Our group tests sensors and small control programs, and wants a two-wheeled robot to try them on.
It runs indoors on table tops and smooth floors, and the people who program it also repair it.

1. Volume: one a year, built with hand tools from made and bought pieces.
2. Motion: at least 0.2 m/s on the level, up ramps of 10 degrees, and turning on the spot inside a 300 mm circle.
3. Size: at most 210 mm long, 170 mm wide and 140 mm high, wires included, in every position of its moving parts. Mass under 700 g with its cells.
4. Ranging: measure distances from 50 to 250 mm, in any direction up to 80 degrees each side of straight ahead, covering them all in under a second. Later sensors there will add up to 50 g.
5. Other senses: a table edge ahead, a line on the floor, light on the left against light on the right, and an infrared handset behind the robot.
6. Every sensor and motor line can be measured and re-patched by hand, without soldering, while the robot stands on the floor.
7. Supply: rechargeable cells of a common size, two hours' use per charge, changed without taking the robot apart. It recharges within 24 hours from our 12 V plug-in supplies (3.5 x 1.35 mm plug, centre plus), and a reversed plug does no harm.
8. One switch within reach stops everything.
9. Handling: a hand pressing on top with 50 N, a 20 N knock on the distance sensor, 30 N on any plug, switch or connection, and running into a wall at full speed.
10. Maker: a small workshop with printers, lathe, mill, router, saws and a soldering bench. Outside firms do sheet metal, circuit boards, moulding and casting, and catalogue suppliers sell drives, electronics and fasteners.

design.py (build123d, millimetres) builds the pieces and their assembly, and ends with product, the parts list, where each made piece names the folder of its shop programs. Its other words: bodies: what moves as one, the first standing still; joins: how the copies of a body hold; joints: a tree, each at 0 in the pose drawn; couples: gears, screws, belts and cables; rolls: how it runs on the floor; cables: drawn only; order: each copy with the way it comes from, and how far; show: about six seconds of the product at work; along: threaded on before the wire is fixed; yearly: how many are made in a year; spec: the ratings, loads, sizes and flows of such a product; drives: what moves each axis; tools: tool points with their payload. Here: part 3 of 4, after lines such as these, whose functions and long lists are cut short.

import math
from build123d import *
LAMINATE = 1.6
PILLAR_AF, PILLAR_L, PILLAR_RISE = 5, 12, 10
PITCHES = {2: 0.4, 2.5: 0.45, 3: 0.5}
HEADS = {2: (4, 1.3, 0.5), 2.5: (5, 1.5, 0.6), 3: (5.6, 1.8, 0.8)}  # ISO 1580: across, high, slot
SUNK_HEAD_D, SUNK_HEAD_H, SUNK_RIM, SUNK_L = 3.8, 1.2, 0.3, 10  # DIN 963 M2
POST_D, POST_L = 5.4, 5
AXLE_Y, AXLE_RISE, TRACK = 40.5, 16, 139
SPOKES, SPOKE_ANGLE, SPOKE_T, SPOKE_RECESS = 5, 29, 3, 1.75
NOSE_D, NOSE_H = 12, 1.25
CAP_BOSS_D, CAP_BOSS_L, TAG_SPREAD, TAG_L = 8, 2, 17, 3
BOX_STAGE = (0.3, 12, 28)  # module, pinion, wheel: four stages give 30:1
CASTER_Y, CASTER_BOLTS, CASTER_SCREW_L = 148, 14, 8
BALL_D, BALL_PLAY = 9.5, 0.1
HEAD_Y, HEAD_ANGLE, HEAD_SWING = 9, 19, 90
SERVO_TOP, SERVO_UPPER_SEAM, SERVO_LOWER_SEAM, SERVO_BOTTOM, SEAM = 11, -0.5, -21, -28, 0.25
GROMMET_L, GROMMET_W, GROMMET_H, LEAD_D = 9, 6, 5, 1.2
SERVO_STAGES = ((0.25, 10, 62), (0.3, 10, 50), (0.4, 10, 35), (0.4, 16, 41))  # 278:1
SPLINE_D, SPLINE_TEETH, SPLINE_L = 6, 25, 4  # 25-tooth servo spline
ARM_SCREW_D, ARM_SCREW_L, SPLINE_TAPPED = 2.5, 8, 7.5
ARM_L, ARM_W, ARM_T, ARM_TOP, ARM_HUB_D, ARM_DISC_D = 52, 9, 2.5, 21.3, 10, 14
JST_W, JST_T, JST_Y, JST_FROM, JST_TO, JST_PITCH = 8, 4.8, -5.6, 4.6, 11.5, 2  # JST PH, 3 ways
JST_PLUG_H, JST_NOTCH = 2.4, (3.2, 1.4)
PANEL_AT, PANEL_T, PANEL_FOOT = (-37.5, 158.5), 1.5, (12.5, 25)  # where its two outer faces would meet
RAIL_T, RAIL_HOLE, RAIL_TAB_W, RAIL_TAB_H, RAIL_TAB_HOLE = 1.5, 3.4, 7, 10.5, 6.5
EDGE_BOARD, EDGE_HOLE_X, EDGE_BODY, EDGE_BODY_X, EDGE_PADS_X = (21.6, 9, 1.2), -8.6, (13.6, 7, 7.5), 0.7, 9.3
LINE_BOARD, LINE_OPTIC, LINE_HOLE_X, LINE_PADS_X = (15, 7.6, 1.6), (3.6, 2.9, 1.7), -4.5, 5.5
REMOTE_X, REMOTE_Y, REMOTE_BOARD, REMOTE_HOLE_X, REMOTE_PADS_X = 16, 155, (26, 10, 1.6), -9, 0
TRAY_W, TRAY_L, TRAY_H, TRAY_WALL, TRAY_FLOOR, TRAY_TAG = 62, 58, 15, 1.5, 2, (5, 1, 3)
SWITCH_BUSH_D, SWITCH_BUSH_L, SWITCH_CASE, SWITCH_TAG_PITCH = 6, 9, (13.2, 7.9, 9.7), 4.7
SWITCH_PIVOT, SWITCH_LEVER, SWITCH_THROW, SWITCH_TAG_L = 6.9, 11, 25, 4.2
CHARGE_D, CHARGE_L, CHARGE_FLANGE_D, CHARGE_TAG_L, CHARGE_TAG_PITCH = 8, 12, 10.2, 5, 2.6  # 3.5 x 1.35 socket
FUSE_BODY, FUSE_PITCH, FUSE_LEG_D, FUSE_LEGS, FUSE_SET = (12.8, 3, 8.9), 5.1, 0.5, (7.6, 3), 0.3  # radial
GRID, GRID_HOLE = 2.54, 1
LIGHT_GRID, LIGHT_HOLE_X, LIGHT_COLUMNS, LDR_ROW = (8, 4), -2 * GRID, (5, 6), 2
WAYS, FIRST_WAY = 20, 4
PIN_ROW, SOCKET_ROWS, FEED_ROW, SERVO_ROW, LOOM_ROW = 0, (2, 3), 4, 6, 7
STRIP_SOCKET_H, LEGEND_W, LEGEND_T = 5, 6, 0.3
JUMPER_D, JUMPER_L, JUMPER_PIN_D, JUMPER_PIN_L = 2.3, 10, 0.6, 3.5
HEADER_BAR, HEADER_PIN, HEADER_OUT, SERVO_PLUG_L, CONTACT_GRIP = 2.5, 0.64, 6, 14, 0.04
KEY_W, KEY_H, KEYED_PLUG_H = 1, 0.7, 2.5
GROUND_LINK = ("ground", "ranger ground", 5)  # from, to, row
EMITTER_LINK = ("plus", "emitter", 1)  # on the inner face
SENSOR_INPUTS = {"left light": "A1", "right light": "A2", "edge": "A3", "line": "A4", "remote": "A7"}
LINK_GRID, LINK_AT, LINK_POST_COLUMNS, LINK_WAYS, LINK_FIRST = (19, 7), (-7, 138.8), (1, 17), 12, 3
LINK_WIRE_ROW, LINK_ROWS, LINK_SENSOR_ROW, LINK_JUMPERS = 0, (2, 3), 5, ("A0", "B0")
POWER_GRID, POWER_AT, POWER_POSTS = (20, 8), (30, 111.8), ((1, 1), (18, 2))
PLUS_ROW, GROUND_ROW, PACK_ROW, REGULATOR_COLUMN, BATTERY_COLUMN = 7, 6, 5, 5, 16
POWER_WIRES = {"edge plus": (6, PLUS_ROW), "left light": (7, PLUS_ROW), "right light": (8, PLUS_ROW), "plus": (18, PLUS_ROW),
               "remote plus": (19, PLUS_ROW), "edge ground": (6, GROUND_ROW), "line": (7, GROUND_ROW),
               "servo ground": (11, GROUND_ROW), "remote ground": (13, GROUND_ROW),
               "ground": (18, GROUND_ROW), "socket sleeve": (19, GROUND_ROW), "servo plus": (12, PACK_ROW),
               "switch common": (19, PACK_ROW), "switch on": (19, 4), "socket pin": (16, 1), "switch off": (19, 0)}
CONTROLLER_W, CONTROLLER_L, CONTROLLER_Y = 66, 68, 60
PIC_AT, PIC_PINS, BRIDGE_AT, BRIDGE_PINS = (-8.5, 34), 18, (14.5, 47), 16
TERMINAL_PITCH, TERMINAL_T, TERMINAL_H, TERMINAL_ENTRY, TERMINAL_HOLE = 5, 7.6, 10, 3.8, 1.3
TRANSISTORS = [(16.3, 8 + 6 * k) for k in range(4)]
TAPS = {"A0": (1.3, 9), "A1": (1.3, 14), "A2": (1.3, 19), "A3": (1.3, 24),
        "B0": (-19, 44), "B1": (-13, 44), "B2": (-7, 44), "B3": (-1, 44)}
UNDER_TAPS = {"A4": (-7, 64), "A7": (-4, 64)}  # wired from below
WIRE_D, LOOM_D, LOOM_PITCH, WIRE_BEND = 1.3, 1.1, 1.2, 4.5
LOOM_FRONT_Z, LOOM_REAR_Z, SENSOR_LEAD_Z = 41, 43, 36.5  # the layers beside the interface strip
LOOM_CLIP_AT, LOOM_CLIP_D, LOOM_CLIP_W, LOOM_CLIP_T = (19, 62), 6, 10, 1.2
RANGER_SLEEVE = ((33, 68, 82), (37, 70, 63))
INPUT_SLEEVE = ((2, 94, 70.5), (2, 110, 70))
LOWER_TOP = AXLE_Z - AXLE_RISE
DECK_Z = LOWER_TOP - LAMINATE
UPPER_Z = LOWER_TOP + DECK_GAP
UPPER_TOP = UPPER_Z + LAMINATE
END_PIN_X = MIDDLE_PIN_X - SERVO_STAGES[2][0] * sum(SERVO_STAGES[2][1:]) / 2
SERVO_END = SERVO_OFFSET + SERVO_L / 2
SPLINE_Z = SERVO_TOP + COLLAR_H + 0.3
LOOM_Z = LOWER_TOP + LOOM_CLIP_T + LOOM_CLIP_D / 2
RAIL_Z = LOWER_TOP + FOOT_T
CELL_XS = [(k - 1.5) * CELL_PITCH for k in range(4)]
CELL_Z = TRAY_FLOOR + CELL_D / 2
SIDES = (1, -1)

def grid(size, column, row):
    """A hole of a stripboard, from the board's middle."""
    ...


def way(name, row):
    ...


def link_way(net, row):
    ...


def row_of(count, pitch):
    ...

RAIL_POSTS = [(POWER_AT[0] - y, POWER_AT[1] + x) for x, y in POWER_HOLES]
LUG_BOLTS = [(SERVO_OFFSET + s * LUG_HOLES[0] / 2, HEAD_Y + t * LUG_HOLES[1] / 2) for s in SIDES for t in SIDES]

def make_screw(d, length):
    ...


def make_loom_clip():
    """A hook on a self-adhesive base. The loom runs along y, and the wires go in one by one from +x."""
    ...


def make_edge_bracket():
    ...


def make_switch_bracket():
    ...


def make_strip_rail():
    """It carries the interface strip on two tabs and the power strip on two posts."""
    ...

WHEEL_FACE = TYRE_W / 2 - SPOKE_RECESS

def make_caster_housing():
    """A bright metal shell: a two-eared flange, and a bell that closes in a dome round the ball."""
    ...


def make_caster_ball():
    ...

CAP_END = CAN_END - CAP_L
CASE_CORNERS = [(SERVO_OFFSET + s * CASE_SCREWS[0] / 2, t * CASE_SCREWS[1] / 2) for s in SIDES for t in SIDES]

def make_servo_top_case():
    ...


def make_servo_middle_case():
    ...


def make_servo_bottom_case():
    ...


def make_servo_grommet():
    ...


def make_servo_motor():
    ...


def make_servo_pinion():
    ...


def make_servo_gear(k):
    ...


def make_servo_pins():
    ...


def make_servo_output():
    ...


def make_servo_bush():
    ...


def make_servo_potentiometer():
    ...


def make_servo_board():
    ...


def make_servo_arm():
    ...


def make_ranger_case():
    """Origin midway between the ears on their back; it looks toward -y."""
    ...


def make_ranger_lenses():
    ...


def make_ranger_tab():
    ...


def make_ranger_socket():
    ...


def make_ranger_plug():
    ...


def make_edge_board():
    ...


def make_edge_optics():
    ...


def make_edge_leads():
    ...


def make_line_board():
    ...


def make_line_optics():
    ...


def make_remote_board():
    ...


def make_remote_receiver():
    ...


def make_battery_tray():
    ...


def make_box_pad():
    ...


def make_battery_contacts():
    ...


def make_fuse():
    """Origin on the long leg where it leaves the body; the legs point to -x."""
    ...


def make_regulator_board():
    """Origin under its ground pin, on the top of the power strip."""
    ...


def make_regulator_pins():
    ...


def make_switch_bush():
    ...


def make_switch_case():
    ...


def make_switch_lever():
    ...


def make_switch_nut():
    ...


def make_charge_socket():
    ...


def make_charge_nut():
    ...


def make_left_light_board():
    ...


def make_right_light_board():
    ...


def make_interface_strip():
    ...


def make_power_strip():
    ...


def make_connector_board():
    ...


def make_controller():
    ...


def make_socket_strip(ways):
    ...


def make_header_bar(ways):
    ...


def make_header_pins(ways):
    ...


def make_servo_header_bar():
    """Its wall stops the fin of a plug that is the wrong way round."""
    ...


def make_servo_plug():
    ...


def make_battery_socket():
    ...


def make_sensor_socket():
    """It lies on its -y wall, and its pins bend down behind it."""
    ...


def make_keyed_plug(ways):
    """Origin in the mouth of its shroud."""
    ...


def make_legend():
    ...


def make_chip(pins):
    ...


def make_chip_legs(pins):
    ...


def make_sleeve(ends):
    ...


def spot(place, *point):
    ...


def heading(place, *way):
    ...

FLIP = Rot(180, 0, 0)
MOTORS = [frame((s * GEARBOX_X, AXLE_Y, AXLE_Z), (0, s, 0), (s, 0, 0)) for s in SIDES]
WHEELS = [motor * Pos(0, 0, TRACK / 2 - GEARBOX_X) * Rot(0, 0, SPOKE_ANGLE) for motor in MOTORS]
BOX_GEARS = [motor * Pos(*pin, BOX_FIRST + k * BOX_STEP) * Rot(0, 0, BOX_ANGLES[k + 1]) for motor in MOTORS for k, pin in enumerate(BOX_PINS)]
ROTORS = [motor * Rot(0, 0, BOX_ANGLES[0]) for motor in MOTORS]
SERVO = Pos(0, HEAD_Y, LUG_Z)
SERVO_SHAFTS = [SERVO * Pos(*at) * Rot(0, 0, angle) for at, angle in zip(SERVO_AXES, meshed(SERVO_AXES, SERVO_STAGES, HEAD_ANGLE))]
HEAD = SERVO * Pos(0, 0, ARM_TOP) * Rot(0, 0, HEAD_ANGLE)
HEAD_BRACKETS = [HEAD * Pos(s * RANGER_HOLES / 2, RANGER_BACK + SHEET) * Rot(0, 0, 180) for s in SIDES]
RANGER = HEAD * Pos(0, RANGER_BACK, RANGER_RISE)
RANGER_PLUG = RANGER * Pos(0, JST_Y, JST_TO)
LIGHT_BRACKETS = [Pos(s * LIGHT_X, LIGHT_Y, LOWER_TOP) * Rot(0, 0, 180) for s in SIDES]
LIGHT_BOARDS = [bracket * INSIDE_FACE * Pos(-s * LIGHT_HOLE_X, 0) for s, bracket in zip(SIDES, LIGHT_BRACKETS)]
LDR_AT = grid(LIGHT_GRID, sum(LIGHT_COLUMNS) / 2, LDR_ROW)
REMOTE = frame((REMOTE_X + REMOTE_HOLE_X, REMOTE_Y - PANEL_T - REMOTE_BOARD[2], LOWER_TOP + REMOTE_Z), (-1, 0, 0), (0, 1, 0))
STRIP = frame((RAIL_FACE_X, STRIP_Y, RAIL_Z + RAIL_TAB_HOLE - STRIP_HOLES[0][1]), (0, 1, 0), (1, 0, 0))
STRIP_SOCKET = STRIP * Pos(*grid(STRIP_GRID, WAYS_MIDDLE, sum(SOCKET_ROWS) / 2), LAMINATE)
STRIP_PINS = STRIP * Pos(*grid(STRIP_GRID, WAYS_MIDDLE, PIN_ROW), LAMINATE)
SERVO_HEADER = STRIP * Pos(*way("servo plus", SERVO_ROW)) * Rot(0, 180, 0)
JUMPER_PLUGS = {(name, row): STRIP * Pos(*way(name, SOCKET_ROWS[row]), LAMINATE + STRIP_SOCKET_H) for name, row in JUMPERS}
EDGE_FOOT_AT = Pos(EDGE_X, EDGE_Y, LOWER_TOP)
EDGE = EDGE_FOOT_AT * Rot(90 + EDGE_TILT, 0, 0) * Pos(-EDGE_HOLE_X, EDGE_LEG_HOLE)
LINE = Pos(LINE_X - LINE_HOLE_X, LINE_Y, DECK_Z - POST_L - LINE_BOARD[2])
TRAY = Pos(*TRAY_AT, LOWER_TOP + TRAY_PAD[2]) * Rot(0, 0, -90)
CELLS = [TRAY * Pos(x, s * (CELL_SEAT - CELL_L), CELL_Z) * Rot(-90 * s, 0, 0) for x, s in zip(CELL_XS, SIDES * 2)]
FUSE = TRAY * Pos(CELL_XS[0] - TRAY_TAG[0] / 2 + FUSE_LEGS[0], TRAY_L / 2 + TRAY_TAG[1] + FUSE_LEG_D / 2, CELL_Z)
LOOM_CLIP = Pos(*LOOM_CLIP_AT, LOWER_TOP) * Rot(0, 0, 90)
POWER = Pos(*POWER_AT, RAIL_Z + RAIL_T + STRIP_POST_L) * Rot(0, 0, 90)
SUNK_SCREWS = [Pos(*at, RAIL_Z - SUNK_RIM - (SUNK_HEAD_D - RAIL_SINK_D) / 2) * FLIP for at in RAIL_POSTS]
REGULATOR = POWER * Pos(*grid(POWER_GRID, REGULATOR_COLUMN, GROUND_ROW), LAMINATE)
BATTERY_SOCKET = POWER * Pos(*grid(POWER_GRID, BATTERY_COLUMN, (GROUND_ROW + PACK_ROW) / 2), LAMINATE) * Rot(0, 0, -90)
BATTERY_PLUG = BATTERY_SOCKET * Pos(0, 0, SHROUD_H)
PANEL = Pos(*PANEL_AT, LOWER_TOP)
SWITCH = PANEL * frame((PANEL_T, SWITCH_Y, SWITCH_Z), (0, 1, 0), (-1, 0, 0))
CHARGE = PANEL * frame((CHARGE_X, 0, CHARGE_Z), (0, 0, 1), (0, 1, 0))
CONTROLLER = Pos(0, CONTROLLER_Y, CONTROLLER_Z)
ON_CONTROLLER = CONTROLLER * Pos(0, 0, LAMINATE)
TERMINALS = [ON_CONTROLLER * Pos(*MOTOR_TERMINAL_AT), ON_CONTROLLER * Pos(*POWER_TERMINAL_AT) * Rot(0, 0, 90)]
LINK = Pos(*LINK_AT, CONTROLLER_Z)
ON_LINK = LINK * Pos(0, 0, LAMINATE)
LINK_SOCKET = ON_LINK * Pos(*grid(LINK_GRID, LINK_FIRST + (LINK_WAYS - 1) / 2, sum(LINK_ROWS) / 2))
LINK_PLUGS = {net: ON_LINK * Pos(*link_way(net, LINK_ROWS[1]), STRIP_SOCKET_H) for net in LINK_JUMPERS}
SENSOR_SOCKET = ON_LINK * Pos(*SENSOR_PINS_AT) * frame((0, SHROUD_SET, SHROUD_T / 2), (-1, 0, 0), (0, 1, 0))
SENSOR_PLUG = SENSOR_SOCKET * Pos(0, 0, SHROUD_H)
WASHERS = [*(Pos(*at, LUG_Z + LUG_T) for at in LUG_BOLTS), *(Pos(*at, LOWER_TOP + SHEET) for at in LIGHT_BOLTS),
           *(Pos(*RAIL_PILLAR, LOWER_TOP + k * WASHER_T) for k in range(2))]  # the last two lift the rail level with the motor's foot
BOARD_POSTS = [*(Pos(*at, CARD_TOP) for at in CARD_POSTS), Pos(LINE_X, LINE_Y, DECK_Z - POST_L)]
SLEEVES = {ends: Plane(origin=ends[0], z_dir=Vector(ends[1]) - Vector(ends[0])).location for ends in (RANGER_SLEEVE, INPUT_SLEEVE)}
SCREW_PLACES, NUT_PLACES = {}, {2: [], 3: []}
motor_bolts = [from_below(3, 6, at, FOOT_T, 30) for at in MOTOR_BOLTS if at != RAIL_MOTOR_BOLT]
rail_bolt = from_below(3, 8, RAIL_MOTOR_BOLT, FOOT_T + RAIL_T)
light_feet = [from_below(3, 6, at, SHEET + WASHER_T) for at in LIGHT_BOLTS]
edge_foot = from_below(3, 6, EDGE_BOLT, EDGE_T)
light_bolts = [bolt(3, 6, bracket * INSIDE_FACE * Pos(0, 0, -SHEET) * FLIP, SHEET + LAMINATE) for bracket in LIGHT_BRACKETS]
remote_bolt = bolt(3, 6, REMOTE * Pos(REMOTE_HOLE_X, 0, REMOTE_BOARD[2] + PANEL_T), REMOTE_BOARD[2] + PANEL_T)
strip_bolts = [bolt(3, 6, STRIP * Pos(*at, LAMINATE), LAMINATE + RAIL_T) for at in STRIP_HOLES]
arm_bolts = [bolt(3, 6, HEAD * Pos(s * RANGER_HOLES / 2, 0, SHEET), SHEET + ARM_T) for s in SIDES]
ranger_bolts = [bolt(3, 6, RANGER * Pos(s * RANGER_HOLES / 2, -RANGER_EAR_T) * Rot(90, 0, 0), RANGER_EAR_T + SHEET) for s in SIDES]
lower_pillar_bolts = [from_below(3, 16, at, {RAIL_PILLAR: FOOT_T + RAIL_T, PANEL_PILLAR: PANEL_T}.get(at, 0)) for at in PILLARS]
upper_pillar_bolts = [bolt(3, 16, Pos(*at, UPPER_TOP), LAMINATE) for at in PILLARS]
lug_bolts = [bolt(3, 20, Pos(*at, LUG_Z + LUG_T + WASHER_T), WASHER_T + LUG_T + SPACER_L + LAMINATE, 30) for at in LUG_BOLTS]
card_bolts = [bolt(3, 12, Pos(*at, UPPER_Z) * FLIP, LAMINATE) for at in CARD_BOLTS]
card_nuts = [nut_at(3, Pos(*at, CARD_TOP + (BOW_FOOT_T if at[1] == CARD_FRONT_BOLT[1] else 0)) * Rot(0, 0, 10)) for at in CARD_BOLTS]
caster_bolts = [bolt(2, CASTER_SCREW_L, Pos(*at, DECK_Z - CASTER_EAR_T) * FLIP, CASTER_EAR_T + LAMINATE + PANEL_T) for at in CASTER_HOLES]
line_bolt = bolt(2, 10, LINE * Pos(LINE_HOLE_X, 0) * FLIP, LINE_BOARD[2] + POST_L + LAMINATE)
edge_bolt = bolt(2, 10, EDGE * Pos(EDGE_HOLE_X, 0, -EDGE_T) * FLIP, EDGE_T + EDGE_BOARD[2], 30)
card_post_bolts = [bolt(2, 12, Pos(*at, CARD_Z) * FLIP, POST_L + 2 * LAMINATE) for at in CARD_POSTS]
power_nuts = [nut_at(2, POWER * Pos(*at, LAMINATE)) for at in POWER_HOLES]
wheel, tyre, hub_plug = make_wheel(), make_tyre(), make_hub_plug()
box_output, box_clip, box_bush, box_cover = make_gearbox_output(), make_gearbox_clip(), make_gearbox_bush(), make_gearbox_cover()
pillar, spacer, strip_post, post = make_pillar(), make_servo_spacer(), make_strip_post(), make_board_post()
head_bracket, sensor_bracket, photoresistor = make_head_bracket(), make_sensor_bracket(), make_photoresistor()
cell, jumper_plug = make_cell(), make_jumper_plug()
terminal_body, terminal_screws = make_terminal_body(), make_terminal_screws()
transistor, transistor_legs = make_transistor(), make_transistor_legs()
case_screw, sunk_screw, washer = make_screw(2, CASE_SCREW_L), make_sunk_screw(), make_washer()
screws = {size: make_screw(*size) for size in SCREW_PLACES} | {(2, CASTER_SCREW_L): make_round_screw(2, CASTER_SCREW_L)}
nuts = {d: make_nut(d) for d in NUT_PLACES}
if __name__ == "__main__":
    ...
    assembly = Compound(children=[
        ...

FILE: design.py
        *[place * Rot(0, 0, SPOKE_ANGLE + 180) * box_clip for place in MOTORS],  # Gearbox clip
        *[place * box_bush for place in MOTORS],  # Gearbox bush
        *[place * box_cover for place in MOTORS],  # Gearbox cover
        *[place * wheel for place in WHEELS],  # Wheel
        *[place * Rot(0, 0, -SPOKE_ANGLE) * tyre for place in WHEELS],  # Tyre
        *[place * Pos(0, 0, WHEEL_FACE + NOSE_H) * hub_plug for place in WHEELS],  # Hub plug
        Pos(0, CASTER_Y, DECK_Z) * make_caster_housing(),  # Caster housing-1
        Pos(0, CASTER_Y, BALL_D / 2) * make_caster_ball(),  # Caster ball-1
        *[Pos(*at, UPPER_TOP) * spacer for at in LUG_BOLTS],  # Servo spacer
        SERVO * make_servo_top_case(),  # Servo top case-1
        SERVO * make_servo_middle_case(),  # Servo middle case-1
        SERVO * make_servo_bottom_case(),  # Servo bottom case-1
        *[SERVO * Pos(*at, SERVO_BOTTOM + HEADS[2][1]) * FLIP * case_screw for at in CASE_CORNERS],  # Servo case screw
        SERVO * make_servo_grommet(),  # Servo grommet-1
        SERVO * Pos(END_PIN_X, 0) * make_servo_motor(),  # Servo motor-1
        SERVO * make_servo_board(),  # Servo board-1
        SERVO * make_servo_potentiometer(),  # Servo potentiometer-1
        SERVO * make_servo_pins(),  # Servo gear pins-1
        SERVO * make_servo_bush(),  # Servo bush-1
        SERVO_SHAFTS[0] * make_servo_pinion(),  # Servo pinion-1
        SERVO_SHAFTS[1] * make_servo_gear(0),  # Servo first gear-1
        SERVO_SHAFTS[2] * make_servo_gear(1),  # Servo second gear-1
        SERVO_SHAFTS[3] * make_servo_gear(2),  # Servo third gear-1
        SERVO_SHAFTS[4] * make_servo_output(),  # Servo output-1
        HEAD * make_servo_arm(),  # Servo arm-1
        HEAD * Pos(0, 0, -ARM_T) * make_screw(ARM_SCREW_D, ARM_SCREW_L),  # Arm screw-1
        *[place * head_bracket for place in HEAD_BRACKETS],  # Head bracket
        RANGER * make_ranger_case(),  # Ranger case-1
        RANGER * make_ranger_lenses(),  # Ranger lenses-1
        RANGER * make_ranger_tab(),  # Ranger board-1
        RANGER * make_ranger_socket(),  # Ranger socket-1
        RANGER_PLUG * make_ranger_plug(),  # Ranger plug-1
        *[place * sensor_bracket for place in LIGHT_BRACKETS],  # Sensor bracket
        LIGHT_BOARDS[0] * make_left_light_board(),  # Left light board-1
        LIGHT_BOARDS[1] * make_right_light_board(),  # Right light board-1
        *[board * Pos(s * LDR_AT[0], LDR_AT[1], LAMINATE) * photoresistor for s, board in zip(SIDES, LIGHT_BOARDS)],  # Photoresistor
        EDGE_FOOT_AT * make_edge_bracket(),  # Edge bracket-1
        EDGE * make_edge_board(),  # Edge sensor board-1
        EDGE * make_edge_optics(),  # Edge sensor optics-1
        EDGE * make_edge_leads(),  # Edge sensor leads-1
        LINE * make_line_board(),  # Line sensor board-1
        LINE * make_line_optics(),  # Line sensor optics-1
        REMOTE * make_remote_board(),  # Remote sensor board-1
        REMOTE * make_remote_receiver(),  # Remote sensor receiver-1
        Pos(0, 0, RAIL_Z) * make_strip_rail(),  # Strip rail-1
        STRIP * make_interface_strip(),  # Interface strip-1
        STRIP_SOCKET * make_socket_strip(WAYS),  # Interface sockets-1
        STRIP_PINS * make_header_bar(WAYS),  # Test header bar-1
        STRIP_PINS * make_header_pins(WAYS),  # Test header pins-1
        STRIP_SOCKET * Pos(0, GRID, LEGEND_W / 2 + 0.5) * Rot(-90, 0, 0) * make_legend(),  # Legend strip-1
        SERVO_HEADER * make_servo_header_bar(),  # Servo header bar-1
        SERVO_HEADER * make_header_pins(3),  # Servo header pins-1
        SERVO_HEADER * Pos(0, 0, HEADER_BAR) * make_servo_plug(),  # Servo plug-1
        *[place * jumper_plug for place in (*JUMPER_PLUGS.values(), *LINK_PLUGS.values())],  # Jumper plug
        TRAY * make_battery_tray(),  # Battery box-1
        TRAY * make_battery_contacts(),  # Battery contacts-1
        *[place * cell for place in CELLS],  # Cell
        TRAY * make_box_pad(),  # Box pad-1
        FUSE * make_fuse(),  # Fuse-1
        POWER * make_power_strip(),  # Power strip-1
        *[Pos(*at, RAIL_Z + RAIL_T) * strip_post for at in RAIL_POSTS],  # Strip post
        *[place * sunk_screw for place in SUNK_SCREWS],  # Strip screw
        REGULATOR * make_regulator_board(),  # Regulator board-1
        REGULATOR * make_regulator_pins(),  # Regulator pins-1
        BATTERY_SOCKET * make_battery_socket(),  # Battery socket-1
        BATTERY_PLUG * make_keyed_plug(2),  # Battery plug-1
        LOOM_CLIP * make_loom_clip(),  # Loom clip-1
        PANEL * make_switch_bracket(),  # Switch bracket-1
        SWITCH * make_switch_bush(),  # Switch bush-1
        SWITCH * make_switch_case(),  # Switch case-1
        SWITCH * Pos(0, 0, SWITCH_PIVOT) * Rot(0, -SWITCH_THROW / 2, 0) * make_switch_lever(),  # Switch lever-1
        SWITCH * Pos(0, 0, PANEL_T) * make_switch_nut(),  # Switch nut-1
        CHARGE * make_charge_socket(),  # Charging socket-1
        CHARGE * Pos(0, 0, -PANEL_T) * FLIP * make_charge_nut(),  # Socket nut-1
        *[place * post for place in BOARD_POSTS],  # Board post
        CONTROLLER * make_controller(),  # Controller board-1
        ON_CONTROLLER * Pos(*PIC_AT) * make_chip(PIC_PINS),  # Microcontroller-1
        ON_CONTROLLER * Pos(*PIC_AT) * make_chip_legs(PIC_PINS),  # Microcontroller legs-1
        ON_CONTROLLER * Pos(*BRIDGE_AT) * make_chip(BRIDGE_PINS),  # Bridge chip-1
        ON_CONTROLLER * Pos(*BRIDGE_AT) * make_chip_legs(BRIDGE_PINS),  # Bridge chip legs-1
        *[place * terminal_body for place in TERMINALS],  # Terminal block
        *[place * terminal_screws for place in TERMINALS],  # Terminal metal
        *[ON_CONTROLLER * Pos(*at) * transistor for at in TRANSISTORS],  # Transistor
        *[ON_CONTROLLER * Pos(*at) * transistor_legs for at in TRANSISTORS],  # Transistor legs
        LINK * make_connector_board(),  # Connector board-1
        LINK_SOCKET * make_socket_strip(LINK_WAYS),  # Connector sockets-1
        SENSOR_SOCKET * make_sensor_socket(),  # Sensor socket-1
        SENSOR_PLUG * make_keyed_plug(len(SENSOR_INPUTS)),  # Sensor plug-1
        SLEEVES[RANGER_SLEEVE] * make_sleeve(RANGER_SLEEVE),  # Ranger sleeve-1
        SLEEVES[INPUT_SLEEVE] * make_sleeve(INPUT_SLEEVE),  # Input sleeve-1
        *[place * screws[3, 6] for place in SCREW_PLACES[3, 6]],  # Screw M3x6
        *[place * screws[3, 8] for place in SCREW_PLACES[3, 8]],  # Screw M3x8
        *[place * screws[3, 12] for place in SCREW_PLACES[3, 12]],  # Screw M3x12
        *[place * screws[3, 16] for place in SCREW_PLACES[3, 16]],  # Screw M3x16
        *[place * screws[3, 20] for place in SCREW_PLACES[3, 20]],  # Screw M3x20
        *[place * screws[2, 8] for place in SCREW_PLACES[2, 8]],  # Screw M2x8
        *[place * screws[2, 10] for place in SCREW_PLACES[2, 10]],  # Screw M2x10
        *[place * screws[2, 12] for place in SCREW_PLACES[2, 12]],  # Screw M2x12
        *[place * washer for place in WASHERS],  # Washer M3
        *[place * nuts[3] for place in NUT_PLACES[3]],  # Nut M3
        *[place * nuts[2] for place in NUT_PLACES[2]],  # Nut M2
    ])

# ================================================================ Wiring

BLACK, RED, WHITE, YELLOW, ORANGE, GREEN = "#141414", "#e2382c", "#f2f0ea", "#e6c83c", "#ee7a30", "#18a078"
BLUE, PURPLE, PINK, BROWN = "#2f6fb4", "#8466b8", "#e8c4dc", "#8a4426"
X, Y, Z, BACK_X, BACK_Y, BACK_Z = (1, 0, 0), (0, 1, 0), (0, 0, 1), (-1, 0, 0), (0, -1, 0), (0, 0, -1)


def wire(colour, *stops, d=LOOM_D, on_head=0):
    """A wire through points, or (point, direction) pairs; the first on_head of them turn with the head."""
    points = [Vector(stop if len(stop) == 3 else stop[0]) for stop in stops]
    through = []
    for k, stop in enumerate(stops):
        along = Vector(stop[1]) if len(stop) == 2 else (points[k] - points[k - 1]).normalized() + (points[k + 1] - points[k]).normalized()
        through.append(["head" if k < on_head else "chassis", [round(v, 2) for v in points[k]], [round(v, 3) for v in along.normalized()]])
    return {"d": d, "finish": f"{colour} plastic", "through": through}


def backward(stops):
    return [stop if len(stop) == 3 else (stop[0], tuple(-Vector(stop[1]))) for stop in stops[::-1]]


def lane(n):
    """Side and height of a wire from the middle of the loom, which is four wide and three high."""
    return LOOM_PITCH * (n % 4 - 1.5), LOOM_PITCH * (n // 4 - 1)


def between_motors(n):
    side, high = lane(n)
    return [((side, y, LOOM_Z + high), Y) for y in (30, 53)]


def through_clip(n):
    side, high = lane(n)
    return [((LOOM_CLIP_AT[0] + s * LOOM_CLIP_W / 2, LOOM_CLIP_AT[1] - side, LOOM_Z + high), X) for s in (-1, 1)]


def down_to_way(name, high):
    """Over the top edge of the interface strip and down to its pad."""
    x, y, z = spot(STRIP, *way(name, LOOM_ROW), LAMINATE + WIRE_D / 2 + 0.1)
    return [((x - WIRE_BEND, y, high), X), ((x, y, z + 1), BACK_Z), ((x, y, z), BACK_Z)]


def to_way(name, track, sense=1):
    """Along a track under the upper deck to its way; sense is -1 from the rear."""
    high, start = (LOOM_FRONT_Z, 90) if sense > 0 else (LOOM_REAR_Z, 136)
    end = down_to_way(name, high)
    edge, y, _ = end[0][0]
    x = edge - WIRE_BEND - LOOM_PITCH * track
    turn = [((x + WIRE_BEND, y, high), X)] if track else []
    return [((x, start, high), (0, sense, 0)), ((x, y - WIRE_BEND * sense, high), (0, sense, 0)), *turn, *end]


def power_pad(name):
    return Vector(spot(POWER, *grid(POWER_GRID, *POWER_WIRES[name]), LAMINATE))


def to_power(name, along, high):
    """Level at a height over the power strip, then down into its hole."""
    pad = power_pad(name)
    knee = [(tuple(pad + (0, 0, high - WIRE_BEND)), BACK_Z)] if high > WIRE_BEND + 1 else []
    return [(tuple(pad - WIRE_BEND * Vector(along).normalized() + (0, 0, high)), along), *knee, (tuple(pad), BACK_Z)]


def over_regulator(name):
    high = 8 + LOOM_PITCH * (POWER_WIRES[name][0] - REGULATOR_COLUMN - 1)
    pad = power_pad(name)
    return [((pad.X, 90, pad.Z + high), Y), *to_power(name, Y, high)]


def servo_feed(name):
    x, y, z = spot(STRIP, *way(name, FEED_ROW))
    return [*backward(to_power(name, BACK_X, z - power_pad(name).Z)), ((x, y, z), X)]


def from_plug(name, row):
    return (spot(JUMPER_PLUGS[name, row], 0, 0, JUMPER_L), X)


def from_terminal(block, k):
    x = row_of(4, TERMINAL_PITCH)[k]
    return [(spot(TERMINALS[block], x, y, TERMINAL_ENTRY), heading(TERMINALS[block], 0, 1, 0)) for y in (0.3, TERMINAL_T / 2 + 0.5)]


def into_link(net):
    return (spot(ON_LINK, *link_way(net, LINK_WIRE_ROW)), BACK_Z)


def into_jumper(net):
    return (spot(LINK_PLUGS[net], 0, 0, JUMPER_L), BACK_Z)


def into_keyed(plug, ways, k):
    return (spot(plug, row_of(ways, GRID)[k], 0, KEYED_PLUG_H - 1), heading(plug, 0, 0, -1))

def under_link(net):
    start, end = Vector(spot(CONTROLLER, *UNDER_TAPS[net])), Vector(spot(LINK, *link_way(net, LINK_WIRE_ROW)))
    return [(tuple(start), BACK_Z), (tuple((start + end) / 2 - (0, 0, POST_L - 0.7)), tuple(end - start)), (tuple(end), Z)]


def sensor_lead(k, name):
    """From the inner face of the interface strip, round the rear edge of the upper deck, to the connector board."""
    x, y, z = spot(STRIP, *way(name, SERVO_ROW))
    track = 29.5 + LOOM_PITCH * k
    end = into_keyed(SENSOR_PLUG, len(SENSOR_INPUTS), -1 - k)
    px, py, pz = end[0]
    return [((x, y, z), BACK_X), ((track, y + 6.5, SENSOR_LEAD_Z), Y), ((track, 142, SENSOR_LEAD_Z), Y),
            ((px + 12, 160, 39), (-0.5, 0.8, 0.3)), ((px + 3, 167, 50), (-0.3, 0, 1)), ((px, py + 3, pz), BACK_Y), end]


def from_tap(net):
    return (spot(ON_CONTROLLER, *TAPS[net], 0), Z)


def in_sleeve(ends, k, count):
    x, y = (0.83 * f(math.radians(360 * k / count)) for f in (math.cos, math.sin))
    return [(spot(SLEEVES[ends], x, y, z), heading(SLEEVES[ends], 0, 0, 1)) for z in (-0.5, math.dist(*ends) + 0.5)]


def from_ranger(k):
    return (spot(RANGER_PLUG, row_of(3, JST_PITCH)[k], 0, JST_PLUG_H - 1), Z)


def from_edge(k):
    x, y, z = spot(EDGE, EDGE_PADS_X, row_of(3, GRID)[2 - k], 0)
    return [((x, y, z), (0, 1, -0.1)), (0.6 * k - 0.5, 5, 19.8 - 1.3 * k), (0.9 * k - 0.5, 16, 20.5 - 1.2 * k)]


def from_line(k):
    x, y, z = spot(LINE, LINE_PADS_X, row_of(3, GRID)[k], LINE_BOARD[2])
    return [((x, y, z), Z), ((x, y, LOWER_TOP + 0.5), Z), ((4.5, 21 + 1.5 * k, 23 - 0.6 * k), (-0.5, 1, -0.3))]


def from_remote(k):
    return (spot(REMOTE, REMOTE_PADS_X, row_of(3, GRID)[k], 0), BACK_Y)


def from_light(k, column):
    s = SIDES[k]
    x, y = grid(LIGHT_GRID, LIGHT_COLUMNS[column], 0)
    x, y, z = spot(LIGHT_BOARDS[k], s * x, y, LAMINATE + LOOM_D / 2 + 0.1)
    return [((x, y, z), BACK_Z), ((x, y, z - 1.2), BACK_Z), ((x, y + 3.6, z - 4.8), Y), ((s * (54 + 1.3 * column), 42, 15.8), Y),
            (s * (49 + 1.3 * column), 57 + column, 18.5)]


def from_motor(k, tag, n):
    x, y, z = spot(MOTORS[k], SIDES[k] * (2 * tag - 1) * TAG_SPREAD / 2, 0, CAP_END - TAG_L)
    side, high = lane(n)
    level = [((side, 56 - side, LOOM_Z + high + 0.5), Y)] if tag == 0 else []
    return [((x, y, z), (-SIDES[k], 0.5, -0.3)), ((side, y + 6 - side / 2, z - 5), (0, 1, -0.7)), *level]


def servo_lead(k):
    side = (k - 1) * LEAD_D
    x, y, z = spot(SERVO, 0, side, SERVO_LOWER_SEAM)
    px, py, pz = spot(SERVO_HEADER, -(k - 1) * GRID, 0, HEADER_BAR + SERVO_PLUG_L - 1)
    return [((x + 4, y, z), X), ((x + SERVO_END + GROMMET_L, y, z), X), ((26 - side, 15.5, 33.5), Y), ((19, 22.5 - side, 34), BACK_X),
            ((10 + side, 22, 27.5), BACK_Z), ((19, 20.5, 20.5 + side), X), (35 - side, 20.5, 24 + side), (37.5 - side, 26, 38),
            ((36 - side, AXLE_Y, UPPER_Z - 0.95), Y), ((28 - side, 62, 39), (-0.4, 1, -0.1)), ((17 - side, 100, 36), Y),
            ((18 - side, py - 6, 34), (0.1, 1, -0.2)), ((px - 1.5, py, pz), X), ((px, py, pz), X)]


def switch_tag(k):
    return (spot(SWITCH, row_of(3, SWITCH_TAG_PITCH)[k], 0, -SWITCH_CASE[2] - SWITCH_TAG_L), X)


def charge_tag(k):
    return (spot(CHARGE, k * CHARGE_TAG_PITCH, 0, -CHARGE_L - CHARGE_TAG_L), BACK_Y)


def wire_link(colour, first, second, row, outer):
    lift = WIRE_D / 2 + 0.1
    ends = [Vector(spot(STRIP, *way(name, row), LAMINATE + lift if outer else -lift)) for name in (first, second)]
    return wire(colour, *[(tuple(end), tuple(ends[1] - ends[0])) for end in ends], d=WIRE_D)


# Pack: four NiMH cells, 4.8 V behind 0.3 ohm -> resettable fuse on the plus tag, holds 2.5 A -> battery plug -> power strip -> switch.
#   The changeover switch is the stop: it cuts the motors, the servo and the logic together. Supply wires are 0.34 mm2, good for 5 A.
#   With every drive stalled the pack gives 2 A, or 2.3 A at 3.9 V when it is nearly flat; a charge lasts about three hours.
# Pack rail, with 470 uF: the servo (0.8 A stalled), by two wires of its own to ways 12 and 13; and the regulator
# 5 V rail: step-up/step-down regulator, 1.5 A, of which 1.03 A is drawn with both motors stalled. It cuts off at 3.8 V in, and the
#   robot stops for a charge. It feeds the edge, light and remote sensors; ways 19 and 20 -> jumpers -> controller; way 19 -> ranger,
#   whose ground returns by way 11 and the white link; and way 19 -> link -> way 4 -> line sensor (30 mA).
# Charging, switched off: 12 V plug-in supply, centre plus -> socket -> 1N4001 -> 39 ohm -> switch -> cells. That is 0.15 A, a
#   fourteenth of their capacity an hour, which they bear when full; the diode blocks a reversed plug and leaves the pin dead
# Each motor has a bridge of four MOSFETs, good for 3 A, which leaves it 4.9 V and 0.46 A stalled; the 16-pin chip steers both bridges.
# Left motor: B6 and B7 -> left bridge -> motor terminal -> jumpers -> ways 15 and 16.
# Right motor: B4 and B5 -> right bridge -> motor terminal -> jumpers -> ways 17 and 18.
# Servo: its own amplifier and potentiometer; B0 -> connector board -> green jumper -> way 14.
# Ranger (35 mA): yellow jumper -> connector board -> A0.
# Ways 5 to 8 and 10 -> sensor lead -> keyed plug -> connector board: light sensors A1 and A2 and edge sensor A3, each into 10 kilohm;
#   line sensor A4 and remote receiver A7, which nothing else loads
CABLES = [
    # battery: its leads lie in loops on the cells, so that the box slides out to the right while plugged in
    wire(RED, (spot(FUSE, -FUSE_LEGS[1], 0, FUSE_PITCH), Y), ((13, 124.5, 35.5), Z), ((9, 119, 39.5), (-0.5, -1, 0)), ((-5, 108, 39.5), BACK_X),
         ((-14, 118, 39.5), Y), ((-4, 128.3, 39.5), X), ((20, 128.3, 39.5), X), into_keyed(BATTERY_PLUG, 2, 1), d=WIRE_D),
    wire(BLACK, (spot(TRAY, CELL_XS[3], TRAY_L / 2 + TRAY_TAG[1], CELL_Z), X), ((18, 78.5, 31.5), Z), ((11, 81, 37.5), (-1, 0.3, 0)), ((-20, 108, 37.5), Y),
         ((2, 130.5, 37.5), X), ((18, 128.3, 37), X), into_keyed(BATTERY_PLUG, 2, 0), d=WIRE_D),
    # switch and charging socket
    wire(RED, switch_tag(1), (0, 139, 32), *to_power("switch common", X, 9), d=WIRE_D),
    wire(RED, switch_tag(2), (0, 141, 33.5), *to_power("switch on", X, 10.5), d=WIRE_D),
    wire(ORANGE, switch_tag(0), (10, 137.5, 34.5), (27, 138, 33.5), *to_power("switch off", (1, -0.3, 0), 8.5), d=WIRE_D),
    wire(ORANGE, charge_tag(0), ((-13, 136.5, 27), X), (14, 138.5, 27), ((31, 139, 27.5), X), *to_power("socket pin", BACK_Y, 5), d=WIRE_D),
    wire(BLACK, charge_tag(1), ((-13, 136.5, 29.6), X), *to_power("socket sleeve", X, 7.5), d=WIRE_D),
    # power strip to the interface, and the links along its faces
    wire(RED, *backward(to_power("plus", BACK_X, LOOM_FRONT_Z + 0.2 - power_pad("plus").Z)), *down_to_way("plus", LOOM_FRONT_Z), d=WIRE_D),
    wire(BLACK, *backward(to_power("ground", (-1, -0.5, 0), 17.5)), *down_to_way("ground", LOOM_FRONT_Z), d=WIRE_D),
    wire(RED, *servo_feed("servo plus"), d=WIRE_D),
    wire(BLACK, *servo_feed("servo ground"), d=WIRE_D),
    wire_link(WHITE, *GROUND_LINK, outer=True),
    wire_link(RED, *EMITTER_LINK, outer=False),
    # motors
    *[wire(colour, *from_motor(k, tag, 8 + n), *through_clip(8 + n), ((28.5 + LOOM_PITCH * n, 73 - n, 29), (0, 1, 1)), *to_way(name, 8 - n))
      for n, (colour, k, tag, name) in enumerate(((ORANGE, 1, 1, "right b"), (YELLOW, 1, 0, "right a"), (GREEN, 0, 1, "left b"), (BLUE, 0, 0, "left a")))],
    # servo lead
    *[wire(colour, *servo_lead(k), d=LEAD_D) for k, colour in enumerate((BLACK, RED, WHITE))],
    # edge sensor
    wire(YELLOW, *from_edge(0), *between_motors(5), *through_clip(5), ((32, 71, 25.5), (0, 1, 0.8)), *to_way("edge", 3)),
    wire(ORANGE, *from_edge(1), *between_motors(1), *through_clip(1), ((29, 73, 21.5), (-0.1, 1, 0.4)), *over_regulator("edge plus")),
    wire(BLACK, *from_edge(2), *between_motors(2), *through_clip(2), ((30.5, 73, 20), (-0.1, 1, 0.4)), *over_regulator("edge ground")),
    # line sensor
    wire(BLACK, *from_line(0), *between_motors(3), *through_clip(3), ((32, 73, 21), (-0.1, 1, 0.4)), *over_regulator("line")),
    wire(RED, *from_line(1), *between_motors(6), *through_clip(6), ((33.3, 70, 26), (-0.1, 1, 1)), *to_way("line", 4)),
    wire(RED, *from_line(2), *between_motors(7), *through_clip(7), ((36.5, 69, 25.5), (0, 1, 0.8)), *to_way("emitter", 0)),
    # light sensors
    wire(YELLOW, *from_light(0, 0), (39, 68, 19.5), (30, 78, 26.5), *over_regulator("left light")),
    wire(GREEN, *from_light(0, 1), (40, 70, 23), *to_way("left light", 1)),
    wire(YELLOW, *from_light(1, 0), ((-36, 62.5, LOOM_Z - LOOM_PITCH), X), *through_clip(0), ((28.5, 71, 21), (-0.1, 1, 0.8)), *over_regulator("right light")),
    wire(GREEN, *from_light(1, 1), ((-36, 64, LOOM_Z), X), *through_clip(4), ((32.5, 72, 23.5), (0.4, 1, 0.8)), *to_way("right light", 2)),
    # remote receiver
    wire(BLACK, from_remote(0), (10, 143, 21), ((16.5, 134, 20.5), (0.1, -1, 0.2)), ((16.3, 126, 25.5), (0, -1, 0.6)), *to_power("remote ground", (1, -0.4, 0), 6)),
    wire(RED, from_remote(1), (10.5, 144, 24.8), *to_power("remote plus", (1, -0.7, 0), 4)),
    wire(PURPLE, from_remote(2), ((11.5, 146, 30), (1, -0.2, 1)), ((18, 145.5, 37), (0.5, 0, 1)), ((29, 143.5, LOOM_REAR_Z), X), *to_way("remote", 0, -1)),
    # sensors' signals from the interface to the connector board
    *[wire(BLACK, *sensor_lead(k, name)) for k, name in enumerate(SENSOR_INPUTS)],
    # ranger
    wire(RED, from_ranger(0), (0, 15, 110), (9, 28, 116.5), (18, 42, 113.5), (27, 55, 103), *in_sleeve(RANGER_SLEEVE, 0, 3),
         ((37, 77, 52), (-0.1, 1, 0)), (36, 105, 52.5), (39, 122, 61), (50, 137, 65.5), (61, 144, 61), (68, 144, 50), (69, 140, 38),
         (66, 136, 28), backward([from_plug("plus", 1)])[0], d=WIRE_D, on_head=1),
    wire(BLACK, from_ranger(1), (2, 15, 112), (11, 29, 119.5), (20, 43, 116), (27.5, 56, 104.5), *in_sleeve(RANGER_SLEEVE, 1, 3),
         ((38.3, 77, 52), (-0.1, 1, 0)), (37.5, 105, 52.5), (41, 123, 59.5), (51, 139, 62.5), (63, 142.5, 57), (71, 140, 46), (73, 129, 35),
         (68, 117, 25), backward([from_plug("ranger ground", 0)])[0], d=WIRE_D, on_head=1),
    wire(YELLOW, from_ranger(2), (4, 16, 113), (13, 30, 121), (21, 44, 117.5), (28.5, 56, 106), *in_sleeve(RANGER_SLEEVE, 2, 3),
         (43, 71, 55), (51, 77, 53), (54, 92, 55.5), (45, 122, 62.5), (30, 132, 68.5), (12, 136, 74), ((-2.5, 138.5, 78), BACK_X),
         into_jumper("A0"), d=WIRE_D, on_head=1),
    # jumpers from the controller to the interface
    wire(WHITE, *from_terminal(0, 3), (36, 134, 57), (53, 132, 54), (62, 131, 46), (66, 128, 35), backward([from_plug("left a", 1)])[0], d=WIRE_D),
    wire(RED, *from_terminal(0, 2), (29, 137, 61), (42, 138, 58), (54, 139, 54.5), (63, 136, 46), (66, 131, 34), backward([from_plug("left b", 1)])[0], d=WIRE_D),
    wire(YELLOW, *from_terminal(0, 1), (25, 139, 60), (42, 143, 57.5), (53, 146, 55.5), (61, 142, 44), (66, 135, 33), backward([from_plug("right a", 1)])[0], d=WIRE_D),
    wire(ORANGE, *from_terminal(0, 0), (18, 137, 63), (28, 143, 58), (44, 150, 57.5), (55, 153, 52), (60, 147, 41), (65.5, 138, 31),
         backward([from_plug("right b", 1)])[0], d=WIRE_D),
    wire(RED, *from_terminal(1, 2), ((-38.5, 101, 60.5), Y), (-30, 116, 63.5), (-10, 122, 66.5), (14, 128, 69.5), (31, 142, 66), (43, 154, 58.5),
         (56, 154, 48), (64, 148, 35), (66, 139, 25), backward([from_plug("plus", 0)])[0], d=WIRE_D),
    wire(BLACK, *from_terminal(1, 3), ((-36.5, 105, 62.5), Y), (-30, 118, 65.5), (-10, 124, 66.5), (14, 130, 70.5), (30, 145, 67.5), (44, 157, 58),
         (57, 156, 48), (65, 151, 38), (67, 142, 29), backward([from_plug("ground", 1)])[0], d=WIRE_D),
    wire(GREEN, *backward([into_jumper("B0")]), ((-6, 141.5, 76.5), (1, 0.6, 0)), (12, 143, 74.5), (30, 147, 72), (48, 153, 66.5), (63, 150, 59), (70, 144, 47),
         (71, 137, 34), (67, 127, 24), backward([from_plug("servo", 0)])[0], d=WIRE_D),
    # inputs, outputs and power from the controller, soldered into the connector board
    *[wire(colour, from_tap(net), ((1.4 + LOOM_PITCH * (k % 2), CONTROLLER_Y + TAPS[net][1] + 6 - 0.4 * k, 68.5 - 0.5 * (k % 3)), (0, 1, 0.3)),
           *in_sleeve(INPUT_SLEEVE, place, 4), ((into_link(net)[0][0] * 0.6 + 1.5, 124, 71.5), Y), into_link(net))
      for k, (colour, net, place) in enumerate((("#2fb46e", "A0", 3), (PINK, "A1", 0), (BLUE, "A2", 2), (PURPLE, "A3", 1)))],
    *[wire(BLACK, *under_link(net)) for net in UNDER_TAPS],
    *[wire(colour, from_tap(net), ((TAPS[net][0], 105, 68), (0, 0.2, 1)), (((TAPS[net][0] + into_link(net)[0][0]) / 2, 118, top), Y), into_link(net))
      for colour, net, top in ((BROWN, "B0", 73), (RED, "B1", 71), (ORANGE, "B2", 75), (YELLOW, "B3", 78))],
    *[wire(colour, *from_terminal(1, k), ((-38 + 1.5 * k, 90.5 + 4 * k, 58.5), Y), (-36 + 1.5 * k, 118, 59.5), ((-26 + 2 * k, 128 - k, 63), (1, 1, 0)), into_link(net))
      for colour, k, net in ((BLACK, 1, "GND"), (RED, 0, "+5V"))],
]


# ================================================================ Product

def copies(name, first, last):
    return [f"{name}-{k}" for k in range(first, last + 1)]


def put(names, way, travel=30):
    return {"put": [names] if isinstance(names, str) else list(names), "from": [round(v, 4) for v in way], "travel": travel}


def group(name, base, *steps):
    return {"group": name, "steps": [{"put": [base] if isinstance(base, str) else list(base)}, *steps]}


def screw_in(bolts, travel=25):
    return put([screw for screw, _, _ in bolts], bolts[0][2], travel)


def nut_on(bolts, travel=14):
    return put([nut for _, nut, _ in bolts], -Vector(bolts[0][2]), travel)


def fasten(*bolts):
    return [screw_in(bolts), nut_on(bolts)]


def made(folder, material, finish):
    return {"folder": folder, "material": material, "finish": finish}


def unit(bought, *parts):
    return {name: {"bought": bought, "material": material, "finish": finish, "grams": grams} for name, material, finish, grams in parts}


def thread(male, d, start, end, pitch=None):
    return [{"male": male, "d": d, "pitch": pitch or PITCHES[d], "from": [0, 0, start], "to": [0, 0, end]}]


def slotted(d, length):
    return {"bought": f"slotted pan head screw M{d} x {length}, ISO 1580", "material": "steel", "finish": "zinc steel", "threads": thread(True, d, 0, -length)}


def hinge(name, moves, at, axis, **more):
    return {"name": name, "type": "hinge", "on": "chassis", "moves": moves, "at": list(at), "axis": list(axis), **more}


GEARMOTOR_PARTS = (
    ("Motor foot", "steel", "zinc steel", 11), ("Motor can", "steel", "zinc steel", 15), ("Motor magnets", "ferrite", "#303030 plastic", 11),
    ("Motor end cap", "PA6", "black plastic", 1.4), ("Motor brushes", "phosphor bronze", "brass", 0.4), ("Motor rotor", "steel", "steel", 10),
    ("Motor winding", "copper", "copper", 6), ("Gearbox frame", "steel", "zinc steel", 11), ("Gearbox first gear", "brass", "brass", 0.9),
    ("Gearbox second gear", "brass", "brass", 0.9), ("Gearbox third gear", "brass", "brass", 0.9),
    ("Gearbox output", "steel", "steel", 2.5), ("Gearbox clip", "spring steel", "blackened steel", 0.1),
    ("Gearbox bush", "bronze", "bronze", 1.2), ("Gearbox cover", "PP", "#e0381e plastic", 2.6))
SERVO_PARTS = (
    ("Servo top case", "PBT-GF30", "black plastic", 4.5), ("Servo middle case", "PBT-GF30", "black plastic", 5),
    ("Servo bottom case", "PBT-GF30", "black plastic", 2.3), ("Servo case screw", "steel", "zinc steel", 0.7),
    ("Servo grommet", "rubber", "black rubber", 0.3), ("Servo motor", "steel", "zinc steel", 17), ("Servo board", "FR4", "#1e6b3c plastic", 2),
    ("Servo potentiometer", "PA6", "black plastic", 2), ("Servo gear pins", "steel", "steel", 0.4), ("Servo bush", "brass", "brass", 0.5),
    ("Servo pinion", "brass", "brass", 0.3), ("Servo first gear", "brass", "brass", 2),
    ("Servo second gear", "brass", "brass", 2.4), ("Servo third gear", "brass", "brass", 3.4),
    ("Servo output", "brass", "brass", 9.3), ("Servo arm", "PA6", "black plastic", 1.9))
DECK_TAN, STRIP_BROWN = "#b48c46 plastic", "#c8862e plastic"

pieces = {
    "Lower deck": made("lower_deck", "phenolic laminate", "#a85a40 plastic"),  # copper foil on top, bare tan laminate below
    "Upper deck": made("upper_deck", "phenolic laminate", DECK_TAN),  # the same board with its foil below
    "Carrier card": made("carrier_card", "phenolic laminate", DECK_TAN),  # foil below too
    "Guard bow": made("guard_bow", "ABS", "black plastic"),
    "Head bracket": made("head_bracket", "aluminium 5052-H32", "aluminium"),
    "Sensor bracket": made("sensor_bracket", "aluminium 5052-H32", "aluminium"),
    "Edge bracket": made("edge_bracket", "aluminium 5052-H32", "aluminium"),
    "Switch bracket": made("switch_bracket", "aluminium 5052-H32", "aluminium"),
    "Strip rail": made("strip_rail", "aluminium 5052-H32", "aluminium"),
    "Legend strip": made("legend_strip", "card", "white card"),
    "Controller board": made("controller_board", "FR4", "#5a5e62 plastic"),
    "Connector board": made("connector_board", "FR4", STRIP_BROWN),
    "Interface strip": made("interface_strip", "FR4", STRIP_BROWN),
    "Power strip": made("power_strip", "FR4", STRIP_BROWN),
    "Left light board": made("left_light_board", "FR4", STRIP_BROWN),
    "Right light board": made("right_light_board", "FR4", STRIP_BROWN),
    **unit("DC motor with spur gearbox 30:1, 25 mm, 4 mm D shaft, steel foot, 12 to 24 V, run at 4.8 V 0.45 A", *GEARMOTOR_PARTS),
    **unit("hobby servo standard 56 g, metal gears, 0.3 N m and 0.8 A stalled at 4.8 V, with double arm", *SERVO_PARTS),
    **unit("model wheel 62 x 8, five spokes, ribbed tyre, push fit on a 4 mm D shaft", ("Wheel", "ABS", "white plastic", 5.2),
           ("Tyre", "rubber NR", "#202224 rubber", 9), ("Hub plug", "PP", "#3cb4f0 plastic", 0.05)),
    **unit("ball castor 9.5 mm, nickel-plated shell with two ears", ("Caster housing", "zinc", "nickel", 4.5), ("Caster ball", "steel", "chrome", 3.5)),
    **unit("infrared range sensor GP2D120, 4 to 30 cm, 5 V 35 mA", ("Ranger case", "ABS", "#262626 plastic", 2.8), ("Ranger lenses", "acrylic", "#080808 plastic", 0.1),
           ("Ranger board", "phenolic laminate", STRIP_BROWN, 0.3), ("Ranger socket", "PA6", "white plastic", 0.3)),
    **unit("plug JST PHR-3", ("Ranger plug", "PA6", "white plastic", 0.2)),
    **unit("infrared proximity sensor module GP2Y0D810, 10 cm, 5 V 5 mA", ("Edge sensor board", "FR4", "#3c8c64 plastic", 0.5),
           ("Edge sensor optics", "ABS", "black plastic", 0.7), ("Edge sensor leads", "brass", "tin", 0.1)),
    **unit("reflective line sensor module, 5 V 30 mA", ("Line sensor board", "FR4", "#b42820 plastic", 0.4), ("Line sensor optics", "PC", "black plastic", 0.1)),
    **unit("infrared remote receiver module 38 kHz, 5 V", ("Remote sensor board", "FR4", "#1e6b3c plastic", 0.8), ("Remote sensor receiver", "PC", "black plastic", 0.4)),
    **unit("photoresistor 5 mm, 10 kilohm", ("Photoresistor", "ceramic", "#a08c84 plastic", 0.2)),
    **unit("battery holder 4 x AA, clip-in, 62 x 58 x 15", ("Battery box", "ABS", "black plastic", 14), ("Battery contacts", "spring steel", "nickel", 3)),
    # Its hook half and its loop half are drawn as one
    **unit("self-adhesive hook-and-loop pad 50 x 25", ("Box pad", "PA6", "black fabric", 0.9)),
    **unit("resettable PTC fuse, radial, holds 2.5 A, trips at 4.7 A, 16 V", ("Fuse", "epoxy", "#d8b030 plastic", 0.6)),
    **unit("NiMH cell AA, 1.2 V 2000 mAh", ("Cell", "steel", "#3c7a46 plastic", 27)),  # a steel can in a plastic sleeve
    # The board and the parts on it are drawn as one
    **unit("step-up/step-down regulator module, 3 to 16 V in, 5 V 1.5 A out, low-voltage cut-off set to 3.8 V",
           ("Regulator board", "FR4", "#1e6b3c plastic", 0.8), ("Regulator pins", "brass", "tin", 0.1)),
    **unit("miniature changeover toggle switch, single pole, 3 A, 6 mm bush", ("Switch bush", "brass", "nickel", 2), ("Switch case", "bakelite", "#2850a0 plastic", 1.2),
           ("Switch lever", "brass", "chrome", 0.9)),
    **unit("panel nut M6 x 0.75", ("Switch nut", "brass", "nickel", 0.4)),
    **unit("two-tag charging socket for a 3.5 mm plug, 8 mm neck, 1 A", ("Charging socket", "PA6-GF30", "black plastic", 1)),
    **unit("panel nut M8 x 0.75", ("Socket nut", "brass", "nickel", 0.6)),
    **unit("hexagon standoff M3 x 12, female-female, 5 across flats, nickel-plated brass", ("Pillar", "brass", "nickel", 1.5)),
    **unit("nylon spacer 5 long, 5.4 across, bore 2.2", ("Board post", "PA6", "white plastic", 0.1)),
    **unit("nylon spacer 7 long, 5.5 across, bore 3.2", ("Servo spacer", "PA6", "white plastic", 0.13)),
    **unit("round spacer M2 x 3, bore 2.2, outside 4, nylon", ("Strip post", "PA6", "white plastic", 0.03)),
    **unit("self-adhesive nylon cable clip 6 mm, 10 wide", ("Loom clip", "PA6", "black plastic", 0.5)),
    # Each chip pulls out of its socket; the two are drawn as one
    **unit("microcontroller PIC16F88 in an 18-pin socket", ("Microcontroller", "epoxy", "black plastic", 2), ("Microcontroller legs", "brass", "tin", 0.4)),
    **unit("dual decoder 74HC139 in a 16-pin socket", ("Bridge chip", "epoxy", "black plastic", 1.8), ("Bridge chip legs", "brass", "tin", 0.4)),
    # The brass cages are drawn and weighed with the block
    **unit("screw terminal block, 4 ways, 5 mm pitch, 10 A", ("Terminal block", "PA6", "black plastic", 3.3), ("Terminal metal", "brass", "nickel", 0.7)),
    **unit("transistor BC337, TO-92", ("Transistor", "epoxy", "black plastic", 0.15), ("Transistor legs", "brass", "tin", 0.05)),
    **unit("pin socket 2x20, 2.54 mm pitch, 5 mm high", ("Interface sockets", "PBT-GF30", "black plastic", 2.2)),
    **unit("pin socket 2x12, 2.54 mm pitch, 5 mm high", ("Connector sockets", "PBT-GF30", "black plastic", 1.3)),
    # Each shroud is drawn as one with its pins
    **unit("shrouded header, keyed, upright, 2 ways, 2.54 mm pitch, 3 A", ("Battery socket", "PBT-GF30", "black plastic", 0.3)),
    **unit("crimp plug, keyed, 2 ways, 2.54 mm pitch, 3 A", ("Battery plug", "PA6", "black plastic", 0.2)),
    **unit("shrouded header, keyed, side entry, 5 ways, 2.54 mm pitch", ("Sensor socket", "PBT-GF30", "black plastic", 0.7)),
    **unit("crimp plug, keyed, 5 ways, 2.54 mm pitch", ("Sensor plug", "PA6", "black plastic", 0.5)),
    **unit("test pin strip, 20 ways, 2.54 mm pitch, 3 A", ("Test header bar", "PBT-GF30", "black plastic", 0.4), ("Test header pins", "brass", "tin", 0.8)),
    **unit("servo pin strip with polarising wall, 3 ways, 2.54 mm pitch, 3 A", ("Servo header bar", "PBT-GF30", "black plastic", 0.15), ("Servo header pins", "brass", "gold", 0.1)),
    **unit("servo plug, 3 ways, keyed", ("Servo plug", "PA6", "black plastic", 0.4)),
    **unit("jumper wire plug, one pin in a sleeve", ("Jumper plug", "brass", "black plastic", 0.15)),  # pin and sleeve as one
    **unit("cable sleeve 3 mm x 20, silicone", ("Ranger sleeve", "silicone", "#f0c850 rubber", 0.1)),
    **unit("cable sleeve 3 mm x 16, silicone", ("Input sleeve", "silicone", "#9a8420 rubber", 0.1)),
    **{f"Screw M{d}x{length}": slotted(d, length) for d, length in SCREW_PLACES if (d, length) != (2, CASTER_SCREW_L)},
    "Screw M2x8": {"bought": f"ISO7045 M2x{CASTER_SCREW_L}", "finish": "zinc steel"},
    "Washer M3": {"bought": "ISO7089 M3", "finish": "zinc steel"},
    "Arm screw": slotted(ARM_SCREW_D, ARM_SCREW_L),
    "Strip screw": {"bought": f"slotted countersunk screw M2 x {SUNK_L}, DIN 963", "material": "steel", "finish": "zinc steel",
                    "threads": thread(True, 2, -SUNK_HEAD_H, -SUNK_L)},
    **{f"Nut M{d}": {"bought": f"ISO4032 M{d}", "finish": "zinc steel"} for d in NUT_PLACES},
}
pieces["Pillar"]["threads"] = thread(False, 3, 0, PILLAR_L)
pieces["Servo output"]["threads"] = thread(False, ARM_SCREW_D, SPLINE_Z + SPLINE_L, SPLINE_Z + SPLINE_L - SPLINE_TAPPED)
pieces["Switch bush"]["threads"] = thread(True, SWITCH_BUSH_D, 0, SWITCH_BUSH_L, 0.75)
pieces["Switch nut"]["threads"] = thread(False, SWITCH_BUSH_D, 0, 2, 0.75)
pieces["Charging socket"]["threads"] = thread(True, CHARGE_D, 0, -CHARGE_L, 0.75)
pieces["Socket nut"]["threads"] = thread(False, CHARGE_D, 0, 2, 0.75)
pieces["Battery contacts"]["flexible"] = True

bodies = {"chassis": ["Lower deck-1"]}
joints, couples, drives, drive_steps = [], [], [], []
for k, side in enumerate(("left", "right")):
    n = k + 1
    gears = [f"Gearbox {stage} gear-{n}" for stage in ("first", "second", "third")]
    bodies[f"{side} wheel"] = [f"Gearbox output-{n}", f"Gearbox clip-{n}", f"Wheel-{n}", f"Tyre-{n}", f"Hub plug-{n}"]
    bodies[f"{side} rotor"] = [f"Motor rotor-{n}", f"Motor winding-{n}"]
    bodies.update({f"{side} gear {g + 1}": [gears[g]] for g in range(3)})
    train = [f"{side} rotor", *(f"{side} gear {g + 1}" for g in range(3)), f"{side} wheel"]
    places = [ROTORS[k], *BOX_GEARS[3 * k:3 * k + 3], WHEELS[k]]
    joints += [hinge(name, name, place.position, X) for name, place in zip(train[::-1], places[::-1])]
    couples += [{"follows": a, "drive": b, "ratio": -BOX_STAGE[2] / BOX_STAGE[1], "between": [bodies[a][0], bodies[b][0]]}
                for a, b in zip(train[-2::-1], train[:0:-1])]
    # On the 4.9 V that the bridge leaves at any state of charge: 90 rpm and 0.29 m/s unloaded, half of that at the rated torque.
    drives.append({"joint": f"{side} wheel", "by": [f"Motor can-{n}", f"Motor rotor-{n}"], "rated": 0.03, "peak": 0.06, "speed": 540})
    out = heading(MOTORS[k], 0, 0, 1)
    # The wheel goes on while the gearmotor is still in the hand
    drive_steps += [group(f"{side} drive", [f"{name}-{n}" for name, *_ in GEARMOTOR_PARTS], put([f"Wheel-{n}", f"Tyre-{n}", f"Hub plug-{n}"], out)),
                    put(f"@{side} drive", Z, 65)]

ranger = ["Ranger case-1", "Ranger lenses-1", "Ranger board-1", "Ranger socket-1"]
bodies["head"] = ["Servo output-1", "Servo arm-1", "Arm screw-1", *copies("Head bracket", 1, 2), *ranger, "Ranger plug-1",
                  *(name for screw, nut, _ in arm_bolts + ranger_bolts for name in (screw, nut))]
servo_train = ["servo pinion", "servo first gear", "servo second gear", "servo third gear"]
bodies.update({name: [f"{name.capitalize()}-1"] for name in servo_train})
bodies.update({"caster": ["Caster ball-1"], "switch": ["Switch lever-1"]})
joints += [
    hinge("head pan", "head", SERVO.position, Z, range=[-HEAD_SWING - HEAD_ANGLE, HEAD_SWING - HEAD_ANGLE]),
    *(hinge(name, name, place.position, Z) for name, place in zip(servo_train, SERVO_SHAFTS)),
    # The ball turns without end about any axis
    hinge("caster", "caster", (0, CASTER_Y, BALL_D / 2), X, type="ball", range={"tilt": [-180, 180], "lean": [-180, 180]}),
    # An over-centre spring in the switch's case holds the lever at either end
    hinge("switch", "switch", spot(SWITCH, 0, 0, SWITCH_PIVOT), heading(SWITCH, 0, 1, 0), range=[0, SWITCH_THROW], holds_by=["Switch lever-1", "Switch bush-1"]),
]
couples += [{"follows": a, "drive": b, "ratio": -stage[2] / stage[1], "between": [bodies[a][0], bodies.get(b, bodies["head"])[0]]}
            for a, b, stage in zip(servo_train[::-1], ["head pan", *servo_train[:0:-1]], SERVO_STAGES[::-1])]
drives.append({"joint": "head pan", "by": ["Servo motor-1", "Servo pinion-1"], "rated": 0.1, "peak": 0.3, "speed": 300})
servo = [f"{name}-1" for name, *_ in SERVO_PARTS if name not in ("Servo arm", "Servo case screw")] + copies("Servo case screw", 1, 4)
FORWARD = heading(HEAD, 0, -1, 0)
LEVER = Vector(heading(SWITCH * Rot(0, -SWITCH_THROW / 2, 0), 0, 0, 1))
